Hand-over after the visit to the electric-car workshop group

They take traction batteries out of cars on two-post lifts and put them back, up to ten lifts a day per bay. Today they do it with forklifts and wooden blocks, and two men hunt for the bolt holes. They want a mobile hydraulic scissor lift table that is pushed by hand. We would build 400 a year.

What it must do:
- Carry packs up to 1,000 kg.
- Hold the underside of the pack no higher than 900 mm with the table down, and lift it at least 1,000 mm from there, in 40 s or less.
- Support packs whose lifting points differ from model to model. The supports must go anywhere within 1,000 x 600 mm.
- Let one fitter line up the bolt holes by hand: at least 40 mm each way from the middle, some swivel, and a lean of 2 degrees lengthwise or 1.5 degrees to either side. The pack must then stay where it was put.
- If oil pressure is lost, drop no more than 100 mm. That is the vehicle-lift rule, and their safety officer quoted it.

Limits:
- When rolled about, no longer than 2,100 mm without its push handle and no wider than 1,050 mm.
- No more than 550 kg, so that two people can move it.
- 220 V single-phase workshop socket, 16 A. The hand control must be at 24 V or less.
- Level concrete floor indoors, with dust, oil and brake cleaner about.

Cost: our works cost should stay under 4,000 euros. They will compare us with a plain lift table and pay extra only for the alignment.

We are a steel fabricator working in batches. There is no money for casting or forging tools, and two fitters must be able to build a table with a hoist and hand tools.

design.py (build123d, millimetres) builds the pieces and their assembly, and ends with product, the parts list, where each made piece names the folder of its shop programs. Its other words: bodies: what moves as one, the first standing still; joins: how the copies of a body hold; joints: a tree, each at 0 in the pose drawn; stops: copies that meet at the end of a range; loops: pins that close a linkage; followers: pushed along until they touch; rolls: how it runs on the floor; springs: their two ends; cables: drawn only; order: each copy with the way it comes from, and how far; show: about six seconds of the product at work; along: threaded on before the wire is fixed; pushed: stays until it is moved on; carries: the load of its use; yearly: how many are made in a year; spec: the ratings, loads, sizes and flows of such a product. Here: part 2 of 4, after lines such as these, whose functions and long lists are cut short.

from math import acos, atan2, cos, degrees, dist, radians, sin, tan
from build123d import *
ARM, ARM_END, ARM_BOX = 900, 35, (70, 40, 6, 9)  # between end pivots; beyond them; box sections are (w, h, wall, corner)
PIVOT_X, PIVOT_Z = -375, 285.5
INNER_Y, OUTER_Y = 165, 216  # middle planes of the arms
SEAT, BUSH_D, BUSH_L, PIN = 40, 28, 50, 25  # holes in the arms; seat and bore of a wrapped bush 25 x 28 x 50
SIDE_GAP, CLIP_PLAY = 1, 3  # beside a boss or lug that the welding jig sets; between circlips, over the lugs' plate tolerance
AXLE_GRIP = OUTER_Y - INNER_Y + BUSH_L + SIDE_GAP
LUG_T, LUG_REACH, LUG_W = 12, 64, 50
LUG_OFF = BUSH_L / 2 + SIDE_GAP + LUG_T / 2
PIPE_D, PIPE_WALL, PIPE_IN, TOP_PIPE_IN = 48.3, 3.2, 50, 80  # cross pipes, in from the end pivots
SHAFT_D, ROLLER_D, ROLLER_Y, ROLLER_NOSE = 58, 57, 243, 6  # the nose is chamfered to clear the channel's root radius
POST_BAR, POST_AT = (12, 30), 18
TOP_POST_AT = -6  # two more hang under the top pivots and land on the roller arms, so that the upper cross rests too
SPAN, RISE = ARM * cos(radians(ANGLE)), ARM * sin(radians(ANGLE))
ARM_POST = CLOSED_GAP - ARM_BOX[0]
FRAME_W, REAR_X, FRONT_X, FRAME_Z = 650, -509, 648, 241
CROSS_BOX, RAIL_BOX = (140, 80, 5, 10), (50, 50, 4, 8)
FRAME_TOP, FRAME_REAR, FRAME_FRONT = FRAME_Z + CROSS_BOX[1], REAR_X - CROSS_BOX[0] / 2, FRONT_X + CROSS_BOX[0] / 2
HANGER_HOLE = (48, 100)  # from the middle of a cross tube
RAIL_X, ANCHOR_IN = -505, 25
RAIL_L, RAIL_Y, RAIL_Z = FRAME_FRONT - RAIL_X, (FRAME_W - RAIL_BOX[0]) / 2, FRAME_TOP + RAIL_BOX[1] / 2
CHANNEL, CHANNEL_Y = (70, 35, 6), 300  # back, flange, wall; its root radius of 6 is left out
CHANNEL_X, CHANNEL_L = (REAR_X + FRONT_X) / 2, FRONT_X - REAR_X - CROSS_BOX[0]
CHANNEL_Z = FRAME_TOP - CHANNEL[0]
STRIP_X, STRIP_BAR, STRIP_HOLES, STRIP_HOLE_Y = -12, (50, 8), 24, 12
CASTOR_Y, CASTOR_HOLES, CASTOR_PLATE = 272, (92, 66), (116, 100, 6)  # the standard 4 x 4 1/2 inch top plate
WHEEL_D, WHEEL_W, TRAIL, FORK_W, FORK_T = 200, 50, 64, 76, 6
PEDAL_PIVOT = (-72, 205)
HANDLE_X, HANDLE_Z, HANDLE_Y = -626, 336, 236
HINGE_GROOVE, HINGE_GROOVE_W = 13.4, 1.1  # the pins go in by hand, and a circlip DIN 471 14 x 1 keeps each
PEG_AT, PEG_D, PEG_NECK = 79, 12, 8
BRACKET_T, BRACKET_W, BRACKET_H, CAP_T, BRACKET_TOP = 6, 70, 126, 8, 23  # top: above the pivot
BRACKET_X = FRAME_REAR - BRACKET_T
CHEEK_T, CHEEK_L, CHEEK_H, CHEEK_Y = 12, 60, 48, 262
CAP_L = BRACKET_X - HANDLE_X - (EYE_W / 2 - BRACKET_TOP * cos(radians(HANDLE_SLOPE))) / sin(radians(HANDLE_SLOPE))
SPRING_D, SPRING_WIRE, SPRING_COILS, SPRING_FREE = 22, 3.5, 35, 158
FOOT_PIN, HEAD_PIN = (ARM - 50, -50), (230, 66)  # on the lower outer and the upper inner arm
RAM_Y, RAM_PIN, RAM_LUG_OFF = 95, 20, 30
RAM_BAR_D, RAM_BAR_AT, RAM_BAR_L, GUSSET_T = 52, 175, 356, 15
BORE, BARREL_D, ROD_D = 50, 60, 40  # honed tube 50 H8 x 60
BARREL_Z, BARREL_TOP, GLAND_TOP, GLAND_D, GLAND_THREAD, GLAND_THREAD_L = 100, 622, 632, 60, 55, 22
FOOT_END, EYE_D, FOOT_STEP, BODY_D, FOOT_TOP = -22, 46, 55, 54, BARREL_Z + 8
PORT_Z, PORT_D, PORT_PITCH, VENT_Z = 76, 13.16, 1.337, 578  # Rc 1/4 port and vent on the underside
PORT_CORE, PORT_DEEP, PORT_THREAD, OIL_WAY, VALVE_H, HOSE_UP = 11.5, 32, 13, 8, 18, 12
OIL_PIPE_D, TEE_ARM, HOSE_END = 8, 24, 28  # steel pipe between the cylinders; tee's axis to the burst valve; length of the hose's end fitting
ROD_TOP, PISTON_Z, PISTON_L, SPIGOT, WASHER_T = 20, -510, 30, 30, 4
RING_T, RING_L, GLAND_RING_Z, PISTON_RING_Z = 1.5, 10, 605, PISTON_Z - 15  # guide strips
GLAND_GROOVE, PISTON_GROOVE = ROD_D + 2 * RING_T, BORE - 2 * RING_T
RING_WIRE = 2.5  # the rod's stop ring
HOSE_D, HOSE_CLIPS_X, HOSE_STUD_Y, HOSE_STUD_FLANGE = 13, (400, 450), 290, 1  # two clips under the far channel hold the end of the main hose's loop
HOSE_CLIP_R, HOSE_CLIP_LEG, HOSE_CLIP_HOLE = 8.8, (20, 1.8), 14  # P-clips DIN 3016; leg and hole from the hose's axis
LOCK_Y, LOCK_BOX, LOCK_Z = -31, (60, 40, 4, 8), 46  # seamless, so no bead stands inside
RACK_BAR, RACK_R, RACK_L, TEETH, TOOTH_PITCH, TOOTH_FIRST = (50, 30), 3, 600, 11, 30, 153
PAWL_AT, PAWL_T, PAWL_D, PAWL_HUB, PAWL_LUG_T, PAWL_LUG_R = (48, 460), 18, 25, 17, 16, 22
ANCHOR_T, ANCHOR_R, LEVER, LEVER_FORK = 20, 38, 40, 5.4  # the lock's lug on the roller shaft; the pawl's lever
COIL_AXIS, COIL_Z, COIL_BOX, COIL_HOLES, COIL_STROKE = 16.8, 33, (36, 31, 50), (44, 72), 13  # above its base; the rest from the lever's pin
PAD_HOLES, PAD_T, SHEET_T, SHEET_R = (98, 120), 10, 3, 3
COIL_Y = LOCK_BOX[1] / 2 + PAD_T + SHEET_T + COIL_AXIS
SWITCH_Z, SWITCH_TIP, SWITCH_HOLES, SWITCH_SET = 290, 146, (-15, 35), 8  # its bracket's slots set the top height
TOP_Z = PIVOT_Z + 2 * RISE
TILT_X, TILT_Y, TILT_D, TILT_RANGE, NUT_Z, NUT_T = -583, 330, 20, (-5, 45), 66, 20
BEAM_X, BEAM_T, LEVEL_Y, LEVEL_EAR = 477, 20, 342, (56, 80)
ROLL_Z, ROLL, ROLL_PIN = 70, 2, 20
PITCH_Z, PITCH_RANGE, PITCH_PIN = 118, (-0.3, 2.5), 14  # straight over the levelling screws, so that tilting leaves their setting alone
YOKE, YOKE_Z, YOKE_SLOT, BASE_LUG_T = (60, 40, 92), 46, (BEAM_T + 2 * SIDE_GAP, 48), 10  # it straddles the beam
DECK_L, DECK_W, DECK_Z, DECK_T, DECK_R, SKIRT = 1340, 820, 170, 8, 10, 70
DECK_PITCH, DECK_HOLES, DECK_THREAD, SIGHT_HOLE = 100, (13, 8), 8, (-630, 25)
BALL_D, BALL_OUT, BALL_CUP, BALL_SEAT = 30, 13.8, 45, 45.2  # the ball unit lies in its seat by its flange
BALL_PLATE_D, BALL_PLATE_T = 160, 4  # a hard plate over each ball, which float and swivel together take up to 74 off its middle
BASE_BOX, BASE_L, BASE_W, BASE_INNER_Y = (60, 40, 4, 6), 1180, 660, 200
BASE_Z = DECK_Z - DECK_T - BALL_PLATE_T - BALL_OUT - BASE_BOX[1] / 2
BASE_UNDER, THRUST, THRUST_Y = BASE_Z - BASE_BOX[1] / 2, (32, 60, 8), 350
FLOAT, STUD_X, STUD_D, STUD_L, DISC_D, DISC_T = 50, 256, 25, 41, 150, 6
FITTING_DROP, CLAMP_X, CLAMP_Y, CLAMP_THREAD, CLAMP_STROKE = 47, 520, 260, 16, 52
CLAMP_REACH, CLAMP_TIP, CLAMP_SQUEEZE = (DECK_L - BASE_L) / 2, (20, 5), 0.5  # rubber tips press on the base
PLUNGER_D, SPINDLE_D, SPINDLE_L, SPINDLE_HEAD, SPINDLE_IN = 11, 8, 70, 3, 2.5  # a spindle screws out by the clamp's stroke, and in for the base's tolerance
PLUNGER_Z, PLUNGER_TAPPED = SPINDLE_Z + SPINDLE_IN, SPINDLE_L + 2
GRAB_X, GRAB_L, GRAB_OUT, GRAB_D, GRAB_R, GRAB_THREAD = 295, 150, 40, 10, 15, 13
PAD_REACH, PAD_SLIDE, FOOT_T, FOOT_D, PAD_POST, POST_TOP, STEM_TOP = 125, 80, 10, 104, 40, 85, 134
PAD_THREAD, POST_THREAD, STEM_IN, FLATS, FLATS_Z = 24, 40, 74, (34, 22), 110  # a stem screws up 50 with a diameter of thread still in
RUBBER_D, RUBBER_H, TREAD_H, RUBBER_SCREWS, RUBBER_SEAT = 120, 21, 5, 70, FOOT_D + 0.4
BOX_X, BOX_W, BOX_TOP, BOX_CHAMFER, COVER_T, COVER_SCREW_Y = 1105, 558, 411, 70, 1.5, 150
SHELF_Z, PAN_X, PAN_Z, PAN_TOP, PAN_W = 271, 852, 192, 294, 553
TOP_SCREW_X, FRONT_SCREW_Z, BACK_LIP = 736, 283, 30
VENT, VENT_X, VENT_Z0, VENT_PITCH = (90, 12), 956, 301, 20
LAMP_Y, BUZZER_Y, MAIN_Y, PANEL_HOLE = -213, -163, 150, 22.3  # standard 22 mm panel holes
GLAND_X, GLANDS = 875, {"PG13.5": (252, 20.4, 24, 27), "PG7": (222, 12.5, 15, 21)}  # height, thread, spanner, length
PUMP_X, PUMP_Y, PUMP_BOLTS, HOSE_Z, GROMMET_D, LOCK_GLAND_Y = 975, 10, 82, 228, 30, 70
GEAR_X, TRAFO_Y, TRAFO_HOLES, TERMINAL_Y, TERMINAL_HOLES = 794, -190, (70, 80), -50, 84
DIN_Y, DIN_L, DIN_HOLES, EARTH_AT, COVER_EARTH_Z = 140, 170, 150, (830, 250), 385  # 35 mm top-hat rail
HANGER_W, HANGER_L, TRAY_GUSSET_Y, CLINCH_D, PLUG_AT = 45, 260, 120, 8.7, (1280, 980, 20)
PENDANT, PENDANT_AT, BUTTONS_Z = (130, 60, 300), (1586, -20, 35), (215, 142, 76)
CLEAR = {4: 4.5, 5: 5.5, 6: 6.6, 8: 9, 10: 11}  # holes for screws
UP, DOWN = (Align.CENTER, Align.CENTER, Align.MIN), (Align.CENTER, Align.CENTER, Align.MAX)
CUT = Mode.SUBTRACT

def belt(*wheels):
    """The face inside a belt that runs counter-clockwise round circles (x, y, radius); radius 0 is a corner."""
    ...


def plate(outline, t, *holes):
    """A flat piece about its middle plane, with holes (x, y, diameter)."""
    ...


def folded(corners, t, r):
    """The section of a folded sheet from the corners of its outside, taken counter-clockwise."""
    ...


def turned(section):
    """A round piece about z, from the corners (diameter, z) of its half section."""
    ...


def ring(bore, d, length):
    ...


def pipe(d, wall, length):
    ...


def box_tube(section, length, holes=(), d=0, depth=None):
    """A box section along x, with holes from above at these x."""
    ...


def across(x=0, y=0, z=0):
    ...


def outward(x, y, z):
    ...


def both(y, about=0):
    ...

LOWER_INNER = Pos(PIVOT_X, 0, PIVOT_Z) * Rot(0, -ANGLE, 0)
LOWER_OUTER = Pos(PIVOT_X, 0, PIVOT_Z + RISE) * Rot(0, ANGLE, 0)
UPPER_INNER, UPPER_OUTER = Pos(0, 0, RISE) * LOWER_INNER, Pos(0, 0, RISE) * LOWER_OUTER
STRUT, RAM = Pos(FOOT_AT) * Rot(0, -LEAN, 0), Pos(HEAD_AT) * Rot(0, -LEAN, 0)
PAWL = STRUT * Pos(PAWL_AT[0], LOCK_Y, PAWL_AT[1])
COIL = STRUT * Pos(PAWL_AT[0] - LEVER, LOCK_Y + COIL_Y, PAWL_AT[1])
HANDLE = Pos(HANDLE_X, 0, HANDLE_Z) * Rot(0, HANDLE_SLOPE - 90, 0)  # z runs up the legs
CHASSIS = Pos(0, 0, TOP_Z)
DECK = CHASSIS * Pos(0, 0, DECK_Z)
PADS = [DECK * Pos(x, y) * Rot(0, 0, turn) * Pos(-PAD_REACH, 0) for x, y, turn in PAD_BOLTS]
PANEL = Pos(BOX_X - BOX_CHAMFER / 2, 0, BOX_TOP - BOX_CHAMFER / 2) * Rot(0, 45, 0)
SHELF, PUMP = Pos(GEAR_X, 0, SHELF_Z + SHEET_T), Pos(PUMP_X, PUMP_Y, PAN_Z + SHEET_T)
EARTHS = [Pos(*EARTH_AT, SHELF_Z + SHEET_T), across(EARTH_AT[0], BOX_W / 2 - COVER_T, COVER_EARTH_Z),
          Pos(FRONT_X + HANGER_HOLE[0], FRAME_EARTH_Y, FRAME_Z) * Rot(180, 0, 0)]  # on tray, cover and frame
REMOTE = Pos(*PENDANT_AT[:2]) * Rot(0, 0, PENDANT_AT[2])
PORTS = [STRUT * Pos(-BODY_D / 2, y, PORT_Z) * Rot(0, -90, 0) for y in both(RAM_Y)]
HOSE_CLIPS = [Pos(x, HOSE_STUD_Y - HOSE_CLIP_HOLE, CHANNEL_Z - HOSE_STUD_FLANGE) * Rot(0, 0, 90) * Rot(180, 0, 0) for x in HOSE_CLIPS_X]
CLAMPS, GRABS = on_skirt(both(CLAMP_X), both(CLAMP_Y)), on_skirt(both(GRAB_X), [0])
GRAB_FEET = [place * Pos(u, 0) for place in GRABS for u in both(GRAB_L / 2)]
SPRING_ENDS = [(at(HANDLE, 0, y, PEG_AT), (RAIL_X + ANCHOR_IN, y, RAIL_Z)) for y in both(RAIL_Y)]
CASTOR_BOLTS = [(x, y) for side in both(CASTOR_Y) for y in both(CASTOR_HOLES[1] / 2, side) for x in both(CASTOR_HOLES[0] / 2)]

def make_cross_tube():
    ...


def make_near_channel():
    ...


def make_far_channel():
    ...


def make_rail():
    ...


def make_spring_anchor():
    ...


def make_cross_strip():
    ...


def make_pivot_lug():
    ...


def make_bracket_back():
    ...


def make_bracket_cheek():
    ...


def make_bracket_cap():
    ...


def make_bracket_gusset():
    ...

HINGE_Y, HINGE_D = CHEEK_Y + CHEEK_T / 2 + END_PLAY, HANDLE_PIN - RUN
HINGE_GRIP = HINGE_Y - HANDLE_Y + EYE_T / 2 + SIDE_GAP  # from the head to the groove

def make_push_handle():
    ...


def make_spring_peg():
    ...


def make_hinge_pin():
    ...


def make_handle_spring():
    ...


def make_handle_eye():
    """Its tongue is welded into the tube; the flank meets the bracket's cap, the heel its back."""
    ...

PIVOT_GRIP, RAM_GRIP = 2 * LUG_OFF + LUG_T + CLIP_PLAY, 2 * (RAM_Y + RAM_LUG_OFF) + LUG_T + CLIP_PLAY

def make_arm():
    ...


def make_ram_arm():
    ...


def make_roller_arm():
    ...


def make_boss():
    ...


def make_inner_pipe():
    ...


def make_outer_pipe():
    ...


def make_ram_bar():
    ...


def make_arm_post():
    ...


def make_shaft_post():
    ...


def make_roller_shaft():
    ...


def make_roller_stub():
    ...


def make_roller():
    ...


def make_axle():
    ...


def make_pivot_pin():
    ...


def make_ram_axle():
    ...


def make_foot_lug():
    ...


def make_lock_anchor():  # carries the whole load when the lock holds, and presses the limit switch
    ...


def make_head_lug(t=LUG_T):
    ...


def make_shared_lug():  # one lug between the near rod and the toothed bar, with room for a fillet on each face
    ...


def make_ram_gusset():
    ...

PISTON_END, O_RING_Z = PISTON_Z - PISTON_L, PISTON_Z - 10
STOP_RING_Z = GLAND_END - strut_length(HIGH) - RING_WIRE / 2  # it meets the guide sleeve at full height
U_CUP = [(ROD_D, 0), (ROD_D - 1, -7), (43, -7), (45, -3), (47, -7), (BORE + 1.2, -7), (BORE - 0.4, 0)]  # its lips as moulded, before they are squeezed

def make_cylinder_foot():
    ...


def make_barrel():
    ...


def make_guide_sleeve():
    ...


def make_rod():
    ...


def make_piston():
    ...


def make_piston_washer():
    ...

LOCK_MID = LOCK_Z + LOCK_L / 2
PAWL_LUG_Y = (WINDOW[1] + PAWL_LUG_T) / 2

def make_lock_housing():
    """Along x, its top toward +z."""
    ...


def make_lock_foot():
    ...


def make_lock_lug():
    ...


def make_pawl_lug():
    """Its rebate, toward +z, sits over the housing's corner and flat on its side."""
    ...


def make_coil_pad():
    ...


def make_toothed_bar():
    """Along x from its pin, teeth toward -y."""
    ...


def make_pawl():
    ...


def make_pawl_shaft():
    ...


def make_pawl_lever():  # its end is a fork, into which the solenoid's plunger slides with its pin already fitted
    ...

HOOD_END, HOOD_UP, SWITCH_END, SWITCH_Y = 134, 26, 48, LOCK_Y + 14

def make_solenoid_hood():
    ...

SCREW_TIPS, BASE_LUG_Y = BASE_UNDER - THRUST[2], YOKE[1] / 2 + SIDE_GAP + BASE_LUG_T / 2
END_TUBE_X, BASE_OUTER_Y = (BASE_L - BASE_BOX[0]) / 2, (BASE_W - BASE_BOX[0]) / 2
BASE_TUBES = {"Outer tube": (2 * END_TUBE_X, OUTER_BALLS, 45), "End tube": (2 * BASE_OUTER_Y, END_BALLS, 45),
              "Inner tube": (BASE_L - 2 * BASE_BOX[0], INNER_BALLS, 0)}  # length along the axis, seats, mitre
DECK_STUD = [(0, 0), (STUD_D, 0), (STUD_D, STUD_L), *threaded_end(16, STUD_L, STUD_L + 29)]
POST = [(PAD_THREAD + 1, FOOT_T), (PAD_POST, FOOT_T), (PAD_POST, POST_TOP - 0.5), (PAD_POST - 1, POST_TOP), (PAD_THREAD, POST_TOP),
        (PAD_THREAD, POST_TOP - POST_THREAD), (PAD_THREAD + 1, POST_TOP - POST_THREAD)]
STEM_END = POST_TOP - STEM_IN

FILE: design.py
STEM = [(0, STEM_END), (PAD_THREAD - 4.8, STEM_END), (PAD_THREAD, STEM_END + 2.4), (PAD_THREAD, POST_TOP - 5), (PAD_THREAD - 4.8, POST_TOP - 5),
        (PAD_THREAD - 4.8, POST_TOP), (PAD_POST - 1, POST_TOP), (PAD_POST, POST_TOP + 0.5), (PAD_POST, STEM_TOP), (0, STEM_TOP)]

def base_tube(name):
    """Along x, its longer side toward +y. The mitres close the base's corners for the clamps."""
    length, balls, mitre = BASE_TUBES[name]
    with BuildPart() as tube:
        add(box_tube(BASE_BOX, length + 2 * BASE_BOX[0], balls, BALL_SEAT, 2 * BASE_BOX[2]))
        for end in (-1, 1):
            split(bisect_by=Plane((end * length / 2, 0, 0), z_dir=(-end, tan(radians(mitre)), 0)))
    return tube.part


def make_outer_tube():
    return base_tube("Outer tube")


def make_inner_tube():
    return base_tube("Inner tube")


def make_end_tube():
    return base_tube("End tube")


def make_ball_plate():
    return plate(Circle(BALL_PLATE_D / 2), BALL_PLATE_T)


def make_deck_stud():
    return turned(DECK_STUD)


def make_limit_plate():
    return plate(Rectangle(220, 2 * BASE_INNER_Y - BASE_BOX[0]), DISC_T, (0, 0, STUD_D + 2 * FLOAT))


def make_limit_disc():
    return plate(Circle(DISC_D / 2), DISC_T, (0, 0, 16.5))


def make_base_lug():  # its toe reaches under the end tube
    reach = END_TUBE_X - BASE_BOX[0] / 2 - BEAM_X
    with BuildSketch() as outline:
        add(belt((reach + 48, 20, 0), (0, 0, 20), (reach + 42, -24, 6)))
        with Locations((reach, BASE_UNDER - PITCH_Z)):
            Rectangle(*BASE_BOX[:2], align=Align.MIN, mode=CUT)
    return plate(outline.sketch, BASE_LUG_T, (0, 0, PITCH_PIN))


def make_thrust_pad():
    return plate(Rectangle(*THRUST[:2]), THRUST[2])


def make_thrust_strip():
    return plate(Rectangle(THRUST[0], 2 * THRUST_Y), THRUST[2])


def make_deck():
    """The skirts' corners have square reliefs."""
    bend = DECK_R + DECK_T
    with BuildPart() as deck:
        for plane, length, width in ((Plane.XZ, DECK_L, DECK_W), (Plane.YZ, DECK_W, DECK_L)):
            with BuildSketch(plane):
                add(folded([(length / 2, -SKIRT), (length / 2, 0), (-length / 2, 0), (-length / 2, -SKIRT)], DECK_T, DECK_R))
            extrude(amount=width / 2 - bend, both=True)
            with BuildSketch(plane):
                with Locations((0, -(SKIRT + bend) / 2)), GridLocations(length - DECK_T, 0, 2, 1):
                    Rectangle(DECK_T, SKIRT - bend)
            extrude(amount=width / 2 - DECK_T - 0.5, both=True)
        with GridLocations(DECK_PITCH, DECK_PITCH, *DECK_HOLES):
            Hole(DECK_THREAD / 2, DECK_T)
        with Locations((SIGHT_HOLE[0], 0)):
            Hole(SIGHT_HOLE[1] / 2, DECK_T)
        with Locations(*CLAMPS):
            Hole(CLAMP_THREAD / 2, DECK_T)
        with Locations(*GRAB_FEET):
            Hole(CLEAR[6] / 2, DECK_T)
    return deck.part


def make_grab_handle():
    with BuildPart() as handle:
        with BuildLine(Plane.XZ):
            FilletPolyline((-GRAB_L / 2, 0), (-GRAB_L / 2, GRAB_OUT), (GRAB_L / 2, GRAB_OUT), (GRAB_L / 2, 0), radius=GRAB_R)
        with BuildSketch():
            with Locations((-GRAB_L / 2, 0)):
                Circle(GRAB_D / 2)
        sweep()
        with GridLocations(GRAB_L, 0, 2, 1):
            Hole(3, GRAB_THREAD)
    return handle.part


def make_pad_foot():
    with BuildSketch() as outline:
        Circle(FOOT_D / 2)
        add(belt((0, 0, 35), (PAD_REACH - 7, 0, 35)))
        fillet(outline.vertices().filter_by_position(Axis.X, 20, FOOT_D / 2 - 1), 10)
        with Locations((PAD_REACH - PAD_SLIDE / 2, 0)):
            SlotCenterToCenter(PAD_SLIDE, CLEAR[DECK_THREAD], mode=CUT)
    return plate(outline.sketch, FOOT_T)


def make_pad_post():
    return turned(POST)


def make_pad_stem():
    with BuildPart() as stem:
        add(turned(STEM))
        with Locations((0, 0, FLATS_Z)), GridLocations(0, FLATS[0] + 10, 1, 2):
            Box(PAD_POST, 10, FLATS[1], mode=CUT)
    return stem.part


def make_pad_plate():
    return plate(Circle(FOOT_D / 2), FOOT_T, *[(x, 0, 6) for x in both(RUBBER_SCREWS / 2)])


def make_pad_rubber():
    with BuildPart() as rubber:
        Cylinder(RUBBER_D / 2, RUBBER_H, align=UP)
        fillet(rubber.edges().group_by(Axis.Z)[-1], 3)
        Cylinder(RUBBER_SEAT / 2, FOOT_T, align=UP, mode=CUT)
        with BuildSketch(Plane.XY.offset(RUBBER_H)) as tread:
            for outer, inner in ((52, 38), (32, 12)):
                Circle(outer)
                Circle(inner, mode=CUT)
            with PolarLocations(0, 2, 45, 180):
                Rectangle(RUBBER_D, 7, mode=CUT)
            fillet(tread.vertices(), 3)
        extrude(amount=TREAD_H)
        with Locations((0, 0, RUBBER_H + TREAD_H)), GridLocations(RUBBER_SCREWS, 0, 2, 1):
            CounterBoreHole(3.3, 7, TREAD_H + 6)
    return rubber.part


# ---------------------------------------------------------------- Control unit
COVER_X, PAN_FRONT, BACK_TOP = FRAME_FRONT + 2, BOX_X - COVER_T, BOX_TOP - COVER_T
COVER_PROFILE = [(BOX_X, SHELF_Z), (BOX_X, BOX_TOP - BOX_CHAMFER), (BOX_X - BOX_CHAMFER, BOX_TOP), (COVER_X, BOX_TOP)]
BACK_PROFILE = [(FRAME_FRONT + BACK_LIP, BACK_TOP), (FRAME_FRONT, BACK_TOP), (FRAME_FRONT, SHELF_Z), (PAN_X + SHEET_T, SHELF_Z)]
BACK_W = PAN_W - 2 * SHEET_T - 1
TRAFO_SCREWS = [(x, y) for x in both(TRAFO_HOLES[0] / 2) for y in both(TRAFO_HOLES[1] / 2, TRAFO_Y)]
RAIL_SCREWS = [(0, y) for y in both(TERMINAL_HOLES / 2, TERMINAL_Y) + both(DIN_HOLES / 2, DIN_Y)]
SHELF_HOLES = {5: TRAFO_SCREWS + [(EARTH_AT[0] - GEAR_X, EARTH_AT[1])], 4: RAIL_SCREWS}


def make_cover():
    bend, w = 2 * COVER_T, BOX_W / 2
    top_end = BOX_X - BOX_CHAMFER - bend * tan(radians(22.5))
    with BuildPart() as cover:
        with BuildSketch(Plane.XZ):
            add(folded(COVER_PROFILE, COVER_T, COVER_T))
        extrude(amount=w - bend, both=True)
        with BuildSketch(Plane.YZ.offset(COVER_X)):
            add(folded([(w, SHELF_Z), (w, BOX_TOP), (-w, BOX_TOP), (-w, SHELF_Z)], COVER_T, COVER_T))
        extrude(amount=top_end - COVER_X)
        with BuildSketch(*[Plane.XZ.offset(y) for y in both(w - COVER_T / 2)]):
            Polygon((top_end, SHELF_Z), *COVER_PROFILE[:2], (BOX_X - BOX_CHAMFER + bend, BOX_TOP - bend), (top_end, BOX_TOP - bend), align=None)
        extrude(amount=COVER_T / 2, both=True)
        with BuildSketch(Plane.XZ):
            with Locations(*[(VENT_X, VENT_Z0 + k * VENT_PITCH) for k in range(4)]):
                add(vent_outline())
        extrude(amount=BOX_W, both=True, mode=CUT)
        for y in both(COVER_SCREW_Y):
            with Locations((TOP_SCREW_X, y, BOX_TOP), Pos(BOX_X, y, FRONT_SCREW_Z) * Rot(0, 90, 0)):
                Hole(3.5, bend)
        with Locations(*[PANEL * Pos(0, y) for y in (LAMP_Y, BUZZER_Y, MAIN_Y)]):
            Hole(PANEL_HOLE / 2, bend)
        with Locations(EARTHS[1]):
            Hole(CLEAR[5] / 2, bend)
    return cover.part


def vent_outline():
    x, y, r = VENT[0] / 2, VENT[1] / 2, 9
    return belt((-x, -y, 0), (x, -y, 0), (x - r, y - r, r), (r - x, y - r, r))

def make_tray_back():
    with BuildPart() as back:
        with BuildSketch(Plane.XZ):
            add(folded(BACK_PROFILE, SHEET_T, SHEET_R))
        extrude(amount=BACK_W / 2, both=True)
        with Locations(*[(TOP_SCREW_X, y, BACK_TOP) for y in both(COVER_SCREW_Y)]):
            Hole(CLINCH_D / 2, SHEET_T)
        for d, spots in SHELF_HOLES.items():
            with Locations(SHELF), Locations(*spots):
                Hole(CLEAR[d] / 2, SHEET_T)
    return back.part

def make_tray_pan():
    bend, w = SHEET_T + SHEET_R, PAN_W / 2
    with BuildPart() as pan:
        with BuildSketch(Plane.XZ):
            add(folded([(PAN_X, SHELF_Z), (PAN_X, PAN_Z), (PAN_FRONT, PAN_Z), (PAN_FRONT, PAN_TOP)], SHEET_T, SHEET_R))
        extrude(amount=w - bend, both=True)
        with BuildSketch(Plane.YZ.offset(PAN_X + bend)):
            add(folded([(-w, PAN_TOP), (-w, PAN_Z), (w, PAN_Z), (w, PAN_TOP)], SHEET_T, SHEET_R))
        extrude(amount=PAN_FRONT - PAN_X - 2 * bend)
        with Locations(((PAN_X + PAN_FRONT) / 2, 0, PAN_Z + bend)), GridLocations(0, PAN_W - SHEET_T, 1, 2):
            Box(PAN_FRONT - PAN_X, SHEET_T, PAN_TOP - PAN_Z - bend, align=UP)  # the sides close the corners
        for z, d, _, _ in GLANDS.values():
            with Locations(across(GLAND_X, 0, z)):
                Hole(d / 2 + 0.1)
        with Locations(*[Pos(PAN_FRONT, y, FRONT_SCREW_Z) * Rot(0, 90, 0) for y in both(COVER_SCREW_Y)]):
            Hole(CLINCH_D / 2, SHEET_T)
        for y, d in ((PUMP_Y, GROMMET_D), (LOCK_GLAND_Y, GLANDS["PG7"][1] + 0.2)):
            with Locations(Pos(PAN_X, y, HOSE_Z) * Rot(0, 90, 0)):
                Hole(d / 2, SHEET_T)
        with Locations(PUMP), GridLocations(PUMP_BOLTS, 0, 2, 1):
            Hole(CLEAR[10] / 2, SHEET_T)
    return pan.part


def make_tray_hanger():
    x = FRONT_X + HANGER_HOLE[0] - FRAME_FRONT + HANGER_W / 2
    return plate(Rectangle(HANGER_W, HANGER_L), BRACKET_T, *[(x, y, CLEAR[10]) for y in both(HANGER_HOLE[1])])


def make_tray_gusset():
    reach = PAN_X - FRAME_FRONT
    return plate(belt((0, 0, 0), (0, -22, 0), (reach, -68, 0), (reach, 0, 0)), BRACKET_T)


def make_tray_rib():  # stiffens the back between shelf and hanger
    return plate(belt((4, 0, 0), (30, 0, 0), (30, 6, 0), (6, 64, 0), (0, 64, 0), (0, 4, 0)), BRACKET_T)


# ---------------------------------------------------------------- Bought parts
def hexagon(flats, h, z=0):
    with BuildPart() as prism:
        with BuildSketch(Plane.XY.offset(z)):
            RegularPolygon(flats / 2, 6, major_radius=False)
        extrude(amount=h)
    return prism.part


def make_hex_bolt(d, length, flats, k):
    with BuildPart() as bolt:
        add(hexagon(flats, k))
        Cylinder(d / 2, length, align=DOWN)
    return bolt.part


def make_screw(d, length, head, k, dome=0):
    """With a hexagon socket, or a cross in a domed head."""
    with BuildPart() as screw:
        Cylinder(head / 2, k, align=UP)
        fillet(screw.edges().group_by(Axis.Z)[-1], dome or d / 10)
        Cylinder(d / 2, length, align=DOWN)
        with BuildSketch(Plane.XY.offset(k)):
            if dome:
                with PolarLocations(0, 2, 0, 180):
                    Rectangle(0.9 * d, 0.2 * d)
            else:
                RegularPolygon(0.4 * d, 6, major_radius=False)
        extrude(amount=-k / 2, mode=CUT)
    return screw.part


def make_nut(d, flats, h, collar=0):
    with BuildPart() as nut:
        add(hexagon(flats, h))
        Cylinder(0.46 * flats, h + collar, align=UP)
        Hole(d / 2)
    return nut.part


def make_circlip(groove, width, t=1.2):
    return ring(groove, groove + 2 * width, t)


def make_castor_plate():
    with BuildPart() as top:
        with BuildSketch(Plane.XY.offset(FRAME_Z)):
            RectangleRounded(*CASTOR_PLATE[:2], 10)
            with GridLocations(*CASTOR_HOLES, 2, 2):
                Circle(5.5, mode=CUT)
        extrude(amount=-CASTOR_PLATE[2])
        with Locations((0, 0, FRAME_Z - CASTOR_PLATE[2])):
            Cylinder(44, 9, align=DOWN)
    return top.part


def make_castor_fork(trail):
    """With its axle and foot guard; a fixed castor has no trail, and its plate is part of it."""
    crown, axle, guard = FRAME_Z - CASTOR_PLATE[2] - 9, WHEEL_D / 2, FORK_W / 2 + 3
    with BuildPart() as fork:
        with BuildSketch(Plane.XZ):
            add(belt((38 if trail else 25, crown, 0), (-25, crown, 0), (-trail, axle, 25), *[(38, crown - 18, 0)] * bool(trail)))
        extrude(amount=FORK_W / 2, both=True)
        if trail:  # cheeks of the brake
            with BuildSketch(Plane.XZ):
                Polygon((-88, crown - 7), (-102, 198), (-28, 161), (-9, 196), (-34, crown - 7), align=None)
            extrude(amount=guard, both=True)
            with Locations(*[across(x, 0, z) for x, z in (PEDAL_PIVOT, (-26, 193), (-35, 176))]):
                Cylinder(4, 2 * guard + 4)
        with Locations((0, 0, crown - FORK_T)):
            Box(2 * WHEEL_D, FORK_W - 2 * FORK_T, WHEEL_D, align=DOWN, mode=CUT)
            Cylinder(45, FORK_T, align=UP)
        with BuildSketch(Plane.XY.offset(axle)) as band:
            with Locations((-trail, 0)):
                Rectangle(WHEEL_D + 18, 2 * guard)
            chamfer(band.vertices(), 20)
            offset(amount=-3, kind=Kind.INTERSECTION, mode=CUT)
        extrude(amount=-55)
        with Locations(across(-trail, 0, axle)):
            Cylinder(10, FORK_W)
        with Locations(*[outward(-trail, y, axle) for y in both(FORK_W / 2)]):
            Cylinder(30, 3, align=UP)
            add(hexagon(19, 11))
            Cylinder(6, 14, align=UP)
        if not trail:
            add(make_castor_plate())
    return fork.part


def make_wheel():
    with BuildPart() as wheel:
        Cylinder(WHEEL_D / 2, WHEEL_W)
        fillet(wheel.edges().filter_by(GeomType.CIRCLE), 6)
        with Locations((0, 0, -WHEEL_W / 2), (0, 0, WHEEL_W / 2)):
            Cylinder(81, 3, mode=CUT)
            Cylinder(69, WHEEL_W - 10, mode=CUT)
        with PolarLocations(0, 3, 30, 180):
            Box(140, 8, WHEEL_W - 12)
        Cylinder(26, FORK_W - 2 * FORK_T - 0.5)
        Hole(10.05)
    return wheel.part


def make_brake_pedal():
    with BuildPart() as pedal:
        with BuildSketch(Plane.XZ):
            add(belt((-8, 8, 6), (-76, 19, 3)))
            add(belt((-34, 8, 5), (-56, -9, 5)))
            add(belt((-56, -9, 5), (-76, -11, 5)))
        extrude(amount=FORK_W / 2 - FORK_T - 0.1, both=True)
    return pedal.part


def make_clamp_body():
    """Opposite clamps prop the deck against the base wherever it stands.
    Over a narrowed gap a clamp stays open, over a widened one it is shut; its spindle takes up the rest."""
    with BuildPart() as body:
        add(hexagon(30, 8))
        Cylinder(11, 22, align=UP)
        Cylinder(CLAMP_THREAD / 2, CLAMP_THREAD + 2, align=DOWN)
        with Locations((0, 12, 8)):
            Box(8, 14, 14, align=UP)
        Hole(PLUNGER_D / 2 + 0.05)
    return body.part


def make_clamp_plunger():
    """Plunger and lever as one."""
    beads = [(0, -82), (12, -80), (21, -74), (23, -68), (17, -59), (22, -53), (17, -46), (22, -40), (17, -34), (20, -28), (14, -22), (0, -22)]
    with BuildPart() as plunger:
        add(turned([(0, PLUNGER_Z), (PLUNGER_D, PLUNGER_Z), (PLUNGER_D, 44), (6, 47), (0, 47)]))
        with Locations((0, 0, PLUNGER_Z)):
            Hole(SPINDLE_D / 2, PLUNGER_TAPPED)
        with BuildSketch(Plane.YZ):
            add(belt((0, 31, 9), (-24, 28, 5)))
            add(belt((0, 31, 8), (13, 28, 6)))
        extrude(amount=8, both=True)
        with Locations(Pos(0, 0, 31) * Rot(0, 90, 0), Pos(0, 13, 28) * Rot(0, 90, 0)):
            Cylinder(3.5, 24)
        with Locations(Pos(0, 0, 28) * Rot(-90, 0, 0)):
            add(turned(beads))
    return plunger.part


def make_clamp_spindle():  # turned by its knurled head from under the skirt
    return turned([(0, -SPINDLE_HEAD), (CLAMP_TIP[0], -SPINDLE_HEAD), (CLAMP_TIP[0], 0), (SPINDLE_D, 0), (SPINDLE_D, SPINDLE_L), (0, SPINDLE_L)])


def make_ball_unit():
    with BuildPart() as unit:
        add(turned([(0, -23), (37, -23), (BALL_CUP, -18), (BALL_CUP, 0), (55, 0), (55, 4), (36, 8), (0, 8)]))
        with Locations((0, 0, BALL_OUT - BALL_D / 2)):
            Sphere(BALL_D / 2)
    return unit.part


def make_levelling_screw():
    with BuildPart() as screw:
        add(turned([(0, -3), (10, -3), (10, -82), (20, -82), (20, -92), (32, -96), (36, -96), (36, -106), (0, -106)]))
        with Locations((0, 0, -4.5)):
            Sphere(4.5)
        with Locations((0, 0, -101)), PolarLocations(18, 24):
            Box(1.5, 1.5, 10, rotation=(0, 0, 45), mode=CUT)
    return screw.part


def make_fitting(d, length, flats, h, nose=(), bore=0):
    """A male thread under a hexagon, and a round nose given by its half section."""
    with BuildPart() as fitting:
        add(hexagon(flats, h))
        Cylinder(d / 2, length, align=DOWN)
        if nose:
            add(turned([(0, h), *nose, (0, nose[-1][1])]))
        if bore:
            Hole(bore / 2)
    return fitting.part


def make_burst_valve():  # the risers on the cylinders' ports share its shape
    with BuildPart() as valve:
        add(make_fitting(PORT_D, 10, 19, VALVE_H, bore=6))
        with Locations((0, 0, VALVE_H)):
            Hole(PORT_D / 2, 12)
    return valve.part


def make_elbow():
    """With the nut of the steel pipe."""
    with BuildPart() as elbow:
        add(make_fitting(PORT_D, 10, 19, 22))
        with Locations(Pos(0, 0, HOSE_UP) * Rot(0, 90, 0) * Pos(0, 0, 5)):
            Cylinder(8, 35, align=UP)
            with Locations((0, 0, 15)):
                Hole(3, 20)
        with Locations((0, 0, -10)):
            Hole(3.5, 27)
    return elbow.part


def make_tee():
    """An elbow with a second branch, into which the burst valve screws."""
    with BuildPart() as tee:
        add(make_elbow())
        with Locations(Pos(0, 0, HOSE_UP) * Rot(0, -90, 0) * Pos(0, 0, TEE_ARM)):
            Cylinder(9, TEE_ARM - 5, align=DOWN)
            Hole(3, TEE_ARM)
            Hole(PORT_D / 2, 12)
    return tee.part


def make_hose_end():
    return make_fitting(PORT_D, 10, 19, 8, [(16, 8), (16, HOSE_END)], bore=6)


def make_hose_clip():  # band and rubber lining are one
    with BuildPart() as clip:
        with BuildSketch(Plane.XZ):
            Rectangle(*HOSE_CLIP_LEG, align=Align.MIN)
            with Locations((0, HOSE_CLIP_R)):
                Circle(HOSE_CLIP_R)
                Circle(HOSE_D / 2, mode=CUT)
        extrude(amount=6, both=True)
        with Locations((HOSE_CLIP_HOLE, 0)):
            Hole(2.65)
    return clip.part


def make_hose_stud():
    return turned([(0, -HOSE_STUD_FLANGE), (6.5, -HOSE_STUD_FLANGE), (6.5, 0), (5, 0), (5, 11), (0, 11)])


def make_solenoid():
    with BuildPart() as frame:
        with Locations((0, 0, COIL_Z)):
            with Locations((0, COIL_BOX[1] / 2 - COIL_AXIS)):
                Box(*COIL_BOX, align=UP)
            Hole(6.1, 15 + COIL_STROKE)
        with Locations(*[across(0, -COIL_AXIS, z) for z in COIL_HOLES]):
            Hole(2, 6)
    return frame.part


def make_solenoid_plunger():
    with BuildPart() as plunger:
        add(turned([(0, -6), (12, -6), (12, 12), (17, 12), (17, 13), (12, 13), (12, COIL_Z + 15), (0, COIL_Z + 15)]))
        Box(20, SHEET_T + 0.6, 22, mode=CUT)
        with Locations(across()):
            Hole(2)
    return plunger.part


def make_limit_switch():
    """Along x, its axis at y = z = 0."""
    with BuildPart() as switch:
        with Locations((10, 0)):
            Box(80, 28, 28)
        fillet(switch.edges().filter_by(Axis.X), 3)
        with Locations(Rot(0, 90, 0)):
            add(turned([(0, -55), (12, -55), (16, -50), (16, -30), (22, -30), (22, 110), (8.1, 110), (8.1, 80), (0, 80)]))
        with Locations(*[across(x, 14) for x in SWITCH_HOLES]):
            Hole(2.5, 8)
    return switch.part


def make_pump_unit():
    """Valve block, with the motor toward -y and the tank toward +y."""
    with BuildPart() as unit:
        Box(110, 60, 150, align=UP)
        with Locations(across(0, 0, 85)):
            add(turned([(0, -205), (110, -205), (122, -198), (122, -30), (130, 30), (130, 200), (142, 200), (142, 245), (120, 262), (0, 262)]))
            with Locations((0, 0, 120)), PolarLocations(66, 20):
                Box(10, 3, 150)
        with Locations((-10, -110, 145)):
            Box(70, 90, 45, align=UP)  # terminal box
        with Locations((-20, 0, 150)):
            Box(36, 36, 40, align=UP)  # coil of the lowering valve
        with Locations((0, 170, 140)):
            Cylinder(13, 22, align=UP)  # filler
        with Locations(Pos(-55, 0, HOSE_Z - PAN_Z - SHEET_T) * Rot(0, -90, 0)):
            Cylinder(9, 35, align=UP)  # pressure port
        with GridLocations(PUMP_BOLTS, 0, 2, 1):
            Hole(5, 18)
    return unit.part


def make_transformer():
    with BuildPart() as trafo:
        Box(84, 96, 2, align=UP)
        with GridLocations(*TRAFO_HOLES, 2, 2):
            Hole(2.75)
        Box(46, 96, 84, align=UP)
        with Locations((0, 0, 18)):
            Box(80, 60, 66, align=UP)
    return trafo.part


def make_terminal_strip():
    with BuildPart() as strip:
        Box(22, TERMINAL_HOLES + 12, 3, align=UP)
        with GridLocations(0, TERMINAL_HOLES, 1, 2):
            Hole(2.25)
        Box(22, 70, 12, align=UP)
        with GridLocations(0, 13.6, 1, 6):
            Box(22, 2, 18, align=UP)
    return strip.part


def make_din_rail():
    half = [(13.5, 0), (13.5, 6.5), (17.5, 6.5), (17.5, 7.5), (12.5, 7.5), (12.5, 1)]
    with BuildPart() as rail:
        with BuildSketch(Plane.XZ):
            Polygon(*half, *[(-x, z) for x, z in half[::-1]], align=None)
        extrude(amount=DIN_L / 2, both=True)
        with GridLocations(0, DIN_HOLES, 1, 2):
            Hole(2.25)
    return rail.part


def make_din_unit(width, height):
    """Breaker, fuse holder or contactor: its foot clips over the rail's lips."""
    half = [(16, 5), (39, 5), (39, 50), (22, 50), (22, height), (-22, height), (-22, 50), (-39, 50), (-39, 5), (-16, 5),
            (-16, 6.5), (-17.5, 6.5), (-17.5, 7.5), (17.5, 7.5), (17.5, 6.5), (16, 6.5)]
    with BuildPart() as unit:
        with BuildSketch(Plane.XZ):
            Polygon(*half, align=None)
        extrude(amount=width / 2, both=True)
    return unit.part


def make_panel_unit(head, grille=False):
    """A 22 mm lamp or buzzer."""
    with BuildPart() as unit:
        add(turned([(0, -42), (20, -42), (20, -20), (22, -20), (22, 0), (head, 0), (head, 4), (head - 2, 4), (head - 2, 11), (head - 5, 13), (0, 13)]))
        if grille:
            with Locations((0, 0, 13)), PolarLocations(7, 8):
                Hole(1.5, 3)
    return unit.part


def make_main_switch():
    with BuildPart() as switch:
        with BuildSketch():
            RectangleRounded(48, 48, 4)
        extrude(amount=5)
        add(turned([(0, -12), (22, -12), (22, 5), (44, 5), (44, 12), (0, 12)]))
    return switch.part


def make_main_contacts():
    with BuildPart() as block:
        Box(43, 43, 45, align=DOWN)
        Hole(11, 12)
    return block.part


def make_main_knob():
    with BuildPart() as knob:
        Cylinder(19, 4, align=UP)
        with BuildSketch():
            add(belt((-15, 0, 4), (13, 0, 6)))
        extrude(amount=18)
    return knob.part


def make_cable_gland(size):
    _, d, flats, length = GLANDS[size]
    with BuildPart() as gland:
        add(make_fitting(d, 9, flats, 6, [(d, 6), (d, length - 4), (0.7 * d, length)], bore=d / 2))
        add(hexagon(flats, length / 3, length / 2 - 2) - Cylinder(d / 4, 3 * length))
    return gland.part


def make_pendant():
    w, t, h = PENDANT
    with BuildPart() as case:
        with BuildSketch(Plane.XZ):
            with Locations((0, h / 2)):
                RectangleRounded(w, h, 24)
        extrude(amount=t / 2, both=True)
        with Locations((0, 0, h)):
            add(turned([(0, 0), (56, 0), (56, 8), (50, 8), (50, 40), (44, 42), (40, 50), (0, 50)]))
            with Locations((0, 0, 24)), PolarLocations(25, 18):
                Box(3, 4, 30)
        with Locations(*[across(0, -t / 2, z) for z in BUTTONS_Z]):
            add(ring(40, 60, 8))
    return case.part


def make_plug():
    with BuildPart() as plug:
        add(turned([(0, 0), (37, 0), (37, 17), (40, 17), (40, 22), (20, 38), (13, 40), (11, 62), (0, 62)]))
        with GridLocations(19, 0, 2, 1):
            Cylinder(2.4, 19, align=DOWN)
    return plug.part


def make_button(d):
    return turned([(0, 0), (39.8, 0), (39.8, 10), (d, 10), (d, 14), (d - 8, 18), (0, 19)])


if __name__ == "__main__":
    m6_pan, m5_pan, m4_pan = make_screw(6, 12, 12, 4.6, 2.5), make_screw(5, 12, 9.5, 3.7, 2), make_screw(4, 12, 8, 3.1, 1.7)
    m10_nut, m5_nut, m6_washer = make_nut(10, 16, 8.4, 3), make_nut(5, 8, 4.7, 1.5), ring(6.4, 12, 1.6)
    m10_washer, m16_nut, m6_cap = ring(10.5, 20, 2), make_nut(16, 24, 14.8, 4.8), make_screw(6, 20, 10, 6)
    FLIP, ALONG = Rot(180, 0, 0), Rot(0, 90, 0)

    def copies(piece, places):
        return [place * piece for place in places]

    def pair(place, x, y, z=0, turn=Rot()):
        return [place * across(x, side, z) * turn for side in both(y)]

    HERE = Pos()
    bosses = [p for frame, y, xs in ((LOWER_INNER, INNER_Y, (0, ARM / 2, ARM)), (LOWER_OUTER, OUTER_Y, (0, ARM / 2)),
                                     (UPPER_INNER, INNER_Y, (0, ARM / 2)), (UPPER_OUTER, OUTER_Y, (0, ARM / 2, ARM))) for x in xs for p in pair(frame, x, y)]
    arm_posts = [LOWER_INNER * Pos(POST_AT, y, ARM_BOX[0] / 2) for y in both(INNER_Y)]
    arm_posts += [UPPER_OUTER * Pos(TOP_POST_AT, y, -ARM_BOX[0] / 2 - ARM_POST) for y in both(OUTER_Y)]
    rollers = [frame * outward(ARM, y, 0) for frame in (LOWER_OUTER, UPPER_INNER) for y in both(ROLLER_Y)]
    axles = [frame * outward(x, y, 0) for frame, x in ((LOWER_INNER, ARM / 2), (UPPER_INNER, ARM / 2), (UPPER_INNER, 0), (LOWER_INNER, ARM))
             for y in both(INNER_Y - BUSH_L / 2)]
    pins = [outward(PIVOT_X, y, z) for half, z in ((INNER_Y, PIVOT_Z), (OUTER_Y, TOP_Z)) for y in both(half)]
    ram_axles = [place * across() for place in (STRUT, RAM)]
    ram_lugs = [y for side in both(RAM_Y) for y in both(RAM_LUG_OFF, side)]
    head, rack_sides = UPPER_INNER * across(HEAD_PIN[0], 0, HEAD_PIN[1]) * Rot(0, 0, 180), both(RACK_BAR[1] / 2 + SIDE_GAP, LOCK_Y)
    barrels, rods = ([place * Pos(0, y) for y in both(RAM_Y)] for place in (STRUT, RAM))
    castors = [Pos(x, y) for x in (REAR_X, FRONT_X) for y in both(CASTOR_Y)]
    castor_bolts = [Pos(end + x, y, FRAME_Z) for end in (REAR_X, FRONT_X) for x, y in CASTOR_BOLTS]
    brackets = [Pos(BRACKET_X, y, 0) for y in both(HANDLE_Y)]
    hinge_pins = [outward(HANDLE_X, y, HANDLE_Z) * FLIP for y in both(HINGE_Y)]
    tilts = [CHASSIS * Pos(TILT_X, y, SCREW_TIPS) for y in both(TILT_Y)]

    roll_bolt, pitch_bolt = CHASSIS * Pos(BEAM_X - YOKE[0] / 2, 0, ROLL_Z) * ALONG, CHASSIS * across(BEAM_X, BASE_LUG_Y + BASE_LUG_T / 2, PITCH_Z)
    base_tubes = {name: [CHASSIS * Rot(0, 0, turn + half) * Pos(0, y, BASE_Z) for half in (180, 0)]
                  for name, y, turn in (("Outer tube", BASE_OUTER_Y, 0), ("Inner tube", BASE_INNER_Y, 0), ("End tube", END_TUBE_X, -90))}
    balls = [place * Pos(x, 0, BASE_BOX[1] / 2) for name, places in base_tubes.items() for place in places for x in BASE_TUBES[name][1]]

    studs = [DECK * Pos(x, 0, -DECK_T) * FLIP for x in both(STUD_X)]
    pad_tops = [place * Pos(0, 0, STEM_TOP) * Rot(0, 0, 60) for place in PADS]
    lock, hood_y = STRUT * Pos(0, LOCK_Y), LOCK_BOX[1] / 2 + PAD_T - COIL_Y
    glands = {size: [outward(GLAND_X, y, GLANDS[size][0]) for y in both(PAN_W / 2)] for size in GLANDS}
    glands["PG7"].append(Pos(PAN_X, LOCK_GLAND_Y, HOSE_Z) * Rot(0, -90, 0))
    cover_screws = [Pos(TOP_SCREW_X, y, BOX_TOP) for y in both(COVER_SCREW_Y)] + [Pos(BOX_X, y, FRONT_SCREW_Z) * ALONG for y in both(COVER_SCREW_Y)]
    hanger_screws = [Pos(FRONT_X + HANGER_HOLE[0], y, FRAME_TOP + BRACKET_T) for y in both(HANGER_HOLE[1])]
    pump_bolts = [PUMP * Pos(x, 0, -SHEET_T) * FLIP for x in both(PUMP_BOLTS / 2)]
    bracket_screws = [Pos(x, STRIP_HOLE_Y, CHANNEL_Z + SHEET_T) for x in both(STRIP_HOLES / 2, STRIP_X)]
    signals, main = [PANEL * Pos(0, y) for y in (LAMP_Y, BUZZER_Y)], PANEL * Pos(0, MAIN_Y)
    buttons = [REMOTE * across(0, -PENDANT[1] / 2, z) for z in BUTTONS_Z]
    hose_branch = PORTS[0] * Pos(0, 0, VALVE_H + HOSE_UP) * Rot(0, -90, 0)

    assembly = Compound(children=[
        *copies(make_cross_tube(), [Pos(x, 0, FRAME_Z + CROSS_BOX[1] / 2) * Rot(0, 0, turn) for x, turn in ((REAR_X, -90), (FRONT_X, 90))]),  # Cross tube
        Pos(CHANNEL_X, -CHANNEL_Y, CHANNEL_Z + CHANNEL[0] / 2) * Rot(-90, 0, 0) * make_near_channel(),  # Near channel-1
        across(CHANNEL_X, CHANNEL_Y, CHANNEL_Z + CHANNEL[0] / 2) * make_far_channel(),  # Far channel-1
        *copies(make_rail(), [outward(RAIL_X + RAIL_L / 2, y, RAIL_Z) * FLIP for y in both(RAIL_Y)]),  # Rail
        *copies(make_spring_anchor(), [outward(RAIL_X + ANCHOR_IN, y, RAIL_Z) for y in both(RAIL_Y - RAIL_BOX[0] / 2)]),  # Spring anchor
        Pos(STRIP_X, 0, CHANNEL_Z - STRIP_BAR[1] / 2) * make_cross_strip(),  # Cross strip-1
        *copies(make_pivot_lug(), [across(PIVOT_X, y, z) for half, z in ((INNER_Y, PIVOT_Z), (OUTER_Y, TOP_Z)) for side in both(half) for y in both(LUG_OFF, side)]),  # Pivot lug
        *copies(make_bracket_back(), [p * Pos(BRACKET_T / 2, 0, FRAME_Z) * Rot(0, 0, 90) * across() for p in brackets]),  # Bracket back
        *copies(make_bracket_cheek(), pair(HERE, HANDLE_X, CHEEK_Y, HANDLE_Z)),  # Bracket cheek
        *copies(make_bracket_cap(), [p * Pos(-CAP_L / 2, 0, HANDLE_Z + BRACKET_TOP + CAP_T / 2) for p in brackets]),  # Bracket cap
        *copies(make_bracket_gusset(), pair(HERE, FRAME_REAR, HANDLE_Y, FRAME_TOP)),  # Bracket gusset
        *copies(make_castor_plate(), castors[:2]),  # Castor plate
        *copies(make_castor_fork(TRAIL), castors[:2]),  # Swivel fork
        *copies(make_brake_pedal(), [p * Pos(PEDAL_PIVOT[0], 0, PEDAL_PIVOT[1]) for p in castors[:2]]),  # Brake pedal
        *copies(make_wheel(), [p * across(-TRAIL, 0, WHEEL_D / 2) for p in castors[:2]]),  # Swivel wheel
        *copies(make_castor_fork(0), castors[2:]),  # Fixed fork
        *copies(make_wheel(), [p * across(0, 0, WHEEL_D / 2) for p in castors[2:]]),  # Fixed wheel
        *copies(make_hex_bolt(10, 30, 16, 6.4), [p * Pos(0, 0, -CASTOR_PLATE[2]) * FLIP for p in castor_bolts]),  # Castor bolt
        *copies(m10_washer, [p * Pos(0, 0, CROSS_BOX[2]) for p in castor_bolts]),  # Castor washer
        *copies(m10_nut, [p * Pos(0, 0, CROSS_BOX[2] + 2) for p in castor_bolts]),  # Castor nut
        HANDLE * make_push_handle(),  # Push handle-1
        *copies(make_handle_eye(), pair(HANDLE, 0, HANDLE_Y)),  # Handle eye
        *copies(make_spring_peg(), [HANDLE * outward(0, y, PEG_AT) for y in both(HANDLE_Y)]),  # Spring peg
        *copies(make_hinge_pin(), hinge_pins),  # Hinge pin
        *copies(make_circlip(HINGE_GROOVE, 2.1, 1), [p * Pos(0, 0, HINGE_GRIP + 0.05) for p in hinge_pins]),  # Hinge circlip
        *copies(make_handle_spring(), [Plane(a, (0, 1, 0), Vector(b) - Vector(a)).location * Rot(0, 0, 90) * Pos(0, 0, -(PEG_NECK + SPRING_WIRE) / 2) for a, b in SPRING_ENDS]),  # Handle spring
        *copies(make_arm(), pair(LOWER_INNER, ARM / 2, INNER_Y) + pair(UPPER_OUTER, ARM / 2, OUTER_Y)),  # Arm
        *copies(make_ram_arm(), pair(UPPER_INNER, ARM / 2, INNER_Y)),  # Ram arm
        *copies(make_roller_arm(), pair(LOWER_OUTER, ARM / 2, OUTER_Y)),  # Roller arm
        *copies(make_boss(), bosses),  # Boss
        *copies(pipe(BUSH_D, (BUSH_D - PIN) / 2, BUSH_L), bosses + [p * Pos(0, 0, BUSH_L / 2) for p in rollers]),  # Bush
        *copies(make_inner_pipe(), [frame * across(ARM - PIPE_IN) for frame in (LOWER_INNER, UPPER_INNER)]),  # Inner pipe
        UPPER_OUTER * across(TOP_PIPE_IN) * make_outer_pipe(),  # Outer pipe-1
        *copies(make_arm_post(), arm_posts),  # Arm post
        *copies(make_shaft_post(), [Pos(PIVOT_X + SPAN, y, PIVOT_Z + SHAFT_D / 2) for y in both(INNER_Y)]),  # Shaft post
        LOWER_OUTER * across(ARM) * make_roller_shaft(),  # Roller shaft-1
        *copies(make_roller_stub(), [UPPER_INNER * Pos(ARM, 0) * Rot(turn, 0, 0) for turn in (90, -90)]),  # Roller stub
        *copies(make_roller(), rollers),  # Roller
        *copies(make_axle(), axles),  # Axle
        *copies(ring(21, 44, 3), [p * Pos(0, 0, AXLE_GRIP) for p in axles]),  # Axle washer
        *copies(make_nut(20, 30, 18, 6), [p * Pos(0, 0, AXLE_GRIP + 3) for p in axles]),  # Axle nut
        *copies(make_pivot_pin(), pins),  # Pivot pin
        *copies(make_circlip(23.9, 2.4), [p * turn * Pos(0, 0, PIVOT_GRIP / 2 + 0.05) for p in pins for turn in (Rot(), FLIP)]),  # Pivot circlip
        *copies(make_foot_lug(), [LOWER_OUTER * across(FOOT_PIN[0], y, FOOT_PIN[1]) * Rot(0, 0, 45) for y in ram_lugs]),  # Foot lug
        LOWER_OUTER * across(FOOT_PIN[0], LOCK_Y, FOOT_PIN[1]) * Rot(0, 0, 45) * make_lock_anchor(),  # Lock anchor-1
        *copies(make_head_lug(), [head * Pos(0, 0, -y) for y in (ram_lugs[0], *ram_lugs[2:], rack_sides[1] + LUG_T / 2)]),  # Head lug
        head * Pos(0, 0, ANCHOR_T / 2 - rack_sides[0]) * make_shared_lug(),  # Shared lug-1
        UPPER_INNER * across(RAM_BAR_AT, 0, HEAD_PIN[1]) * make_ram_bar(),  # Ram bar-1
        *copies(make_ram_gusset(), pair(UPPER_INNER, RAM_BAR_AT, INNER_Y, HEAD_PIN[1])),  # Ram gusset
        *copies(make_ram_axle(), ram_axles),  # Ram axle
        *copies(make_circlip(19, 2.1), [p * turn * Pos(0, 0, RAM_GRIP / 2 + 0.05) for p in ram_axles for turn in (Rot(), FLIP)]),  # Ram circlip
        *copies(make_cylinder_foot(), barrels),  # Cylinder foot
        *copies(make_barrel(), barrels),  # Barrel
        *copies(make_guide_sleeve(), barrels),  # Guide sleeve
        *copies(ring(ROD_D + 0.05, GLAND_GROOVE, RING_L), [p * Pos(0, 0, GLAND_RING_Z + 0.1) for p in barrels]),  # Rod ring
        *copies(ring(ROD_D - 0.8, BORE + 0.4, 5), [p * Pos(0, 0, GLAND_TOP - 5) for p in barrels]),  # Wiper
        *copies(make_fitting(8, 3, 11, 4, [(9, 4), (7, 9)], bore=3), [p * Pos(-BARREL_D / 2, 0, VENT_Z) * Rot(0, -90, 0) for p in barrels]),  # Vent
        *copies(make_burst_valve(), PORTS),  # Port riser
        PORTS[0] * Pos(0, 0, VALVE_H) * make_tee(),  # Tee-1
        PORTS[1] * Pos(0, 0, VALVE_H) * make_elbow(),  # Elbow-1
        hose_branch * Pos(0, 0, TEE_ARM) * make_burst_valve(),  # Burst valve-1
        hose_branch * Pos(0, 0, TEE_ARM + VALVE_H) * make_hose_end(),  # Hose end-1
        *copies(make_hose_stud(), [p * Pos(HOSE_CLIP_HOLE, 0) for p in HOSE_CLIPS]),  # Hose stud
        *copies(make_hose_clip(), HOSE_CLIPS),  # Hose clip
        *copies(m5_nut, [p * Pos(HOSE_CLIP_HOLE, 0, HOSE_CLIP_LEG[1]) for p in HOSE_CLIPS]),  # Hose clip nut
        *copies(make_rod(), rods),  # Rod
        *copies(Torus(ROD_D / 2, RING_WIRE / 2), [p * Pos(0, 0, STOP_RING_Z) for p in rods]),  # Stop ring
        *copies(make_piston(), rods),  # Piston
        *copies(ring(PISTON_GROOVE, BORE - 0.05, RING_L), [p * Pos(0, 0, PISTON_RING_Z + 0.1) for p in rods]),  # Piston ring
        *copies(turned(U_CUP), [p * Pos(0, 0, PISTON_END + 8) for p in rods]),  # Piston seal
        *copies(Torus(14, 1.25), [p * Pos(0, 0, O_RING_Z) for p in rods]),  # Piston O-ring
        *copies(make_piston_washer(), [p * Pos(0, 0, PISTON_END - WASHER_T / 2) for p in rods]),  # Piston washer
        *copies(m6_cap, [p * Pos(0, 0, PISTON_END - WASHER_T) * FLIP for p in rods]),  # Piston screw
        *copies(make_fitting(6, 5.5, 7, 3, [(4.5, 3), (4.5, 6), (6.5, 7.5), (4, 10.5)]), [p * Pos(0, 0, FOOT_END) * FLIP for p in barrels] + [p * Pos(0, 0, ROD_TOP) for p in rods]),  # Lubricator
        lock * Pos(0, 0, LOCK_MID) * Rot(0, -90, 0) * FLIP * make_lock_housing(),  # Lock housing-1
        lock * Pos(0, 0, LOCK_Z - PAD_T / 2) * make_lock_foot(),  # Lock foot-1
        *copies(make_lock_lug(), pair(lock, 0, (ANCHOR_T + PAD_T) / 2 + 1)),  # Lock lug
        *copies(make_pawl_lug(), [PAWL * outward(0, y, 0) * FLIP for y in both(PAWL_LUG_Y)]),  # Pawl lug
        COIL * across(0, hood_y - PAD_T / 2, sum(PAD_HOLES) / 2) * make_coil_pad(),  # Coil pad-1
        RAM * across(0, LOCK_Y) * Rot(0, 0, 90) * make_toothed_bar(),  # Toothed bar-1
        PAWL * across() * make_pawl(),  # Pawl-1
        PAWL * Rot(-90, 0, 0) * make_pawl_shaft(),  # Pawl shaft-1
        PAWL * across(0, COIL_Y) * make_pawl_lever(),  # Pawl lever-1

        PAWL * Pos(PAWL_HUB, 0) * ALONG * m6_cap,  # Pawl screw-1
        COIL * Pos(HOOD_UP, hood_y, HOOD_END) * Rot(0, 180, 0) * make_solenoid_hood(),  # Solenoid hood-1
        *copies(make_screw(8, 12, 13, 8), [COIL * Pos(0, hood_y + SHEET_T, z) * Rot(-90, 0, 0) for z in PAD_HOLES]),  # Hood screw
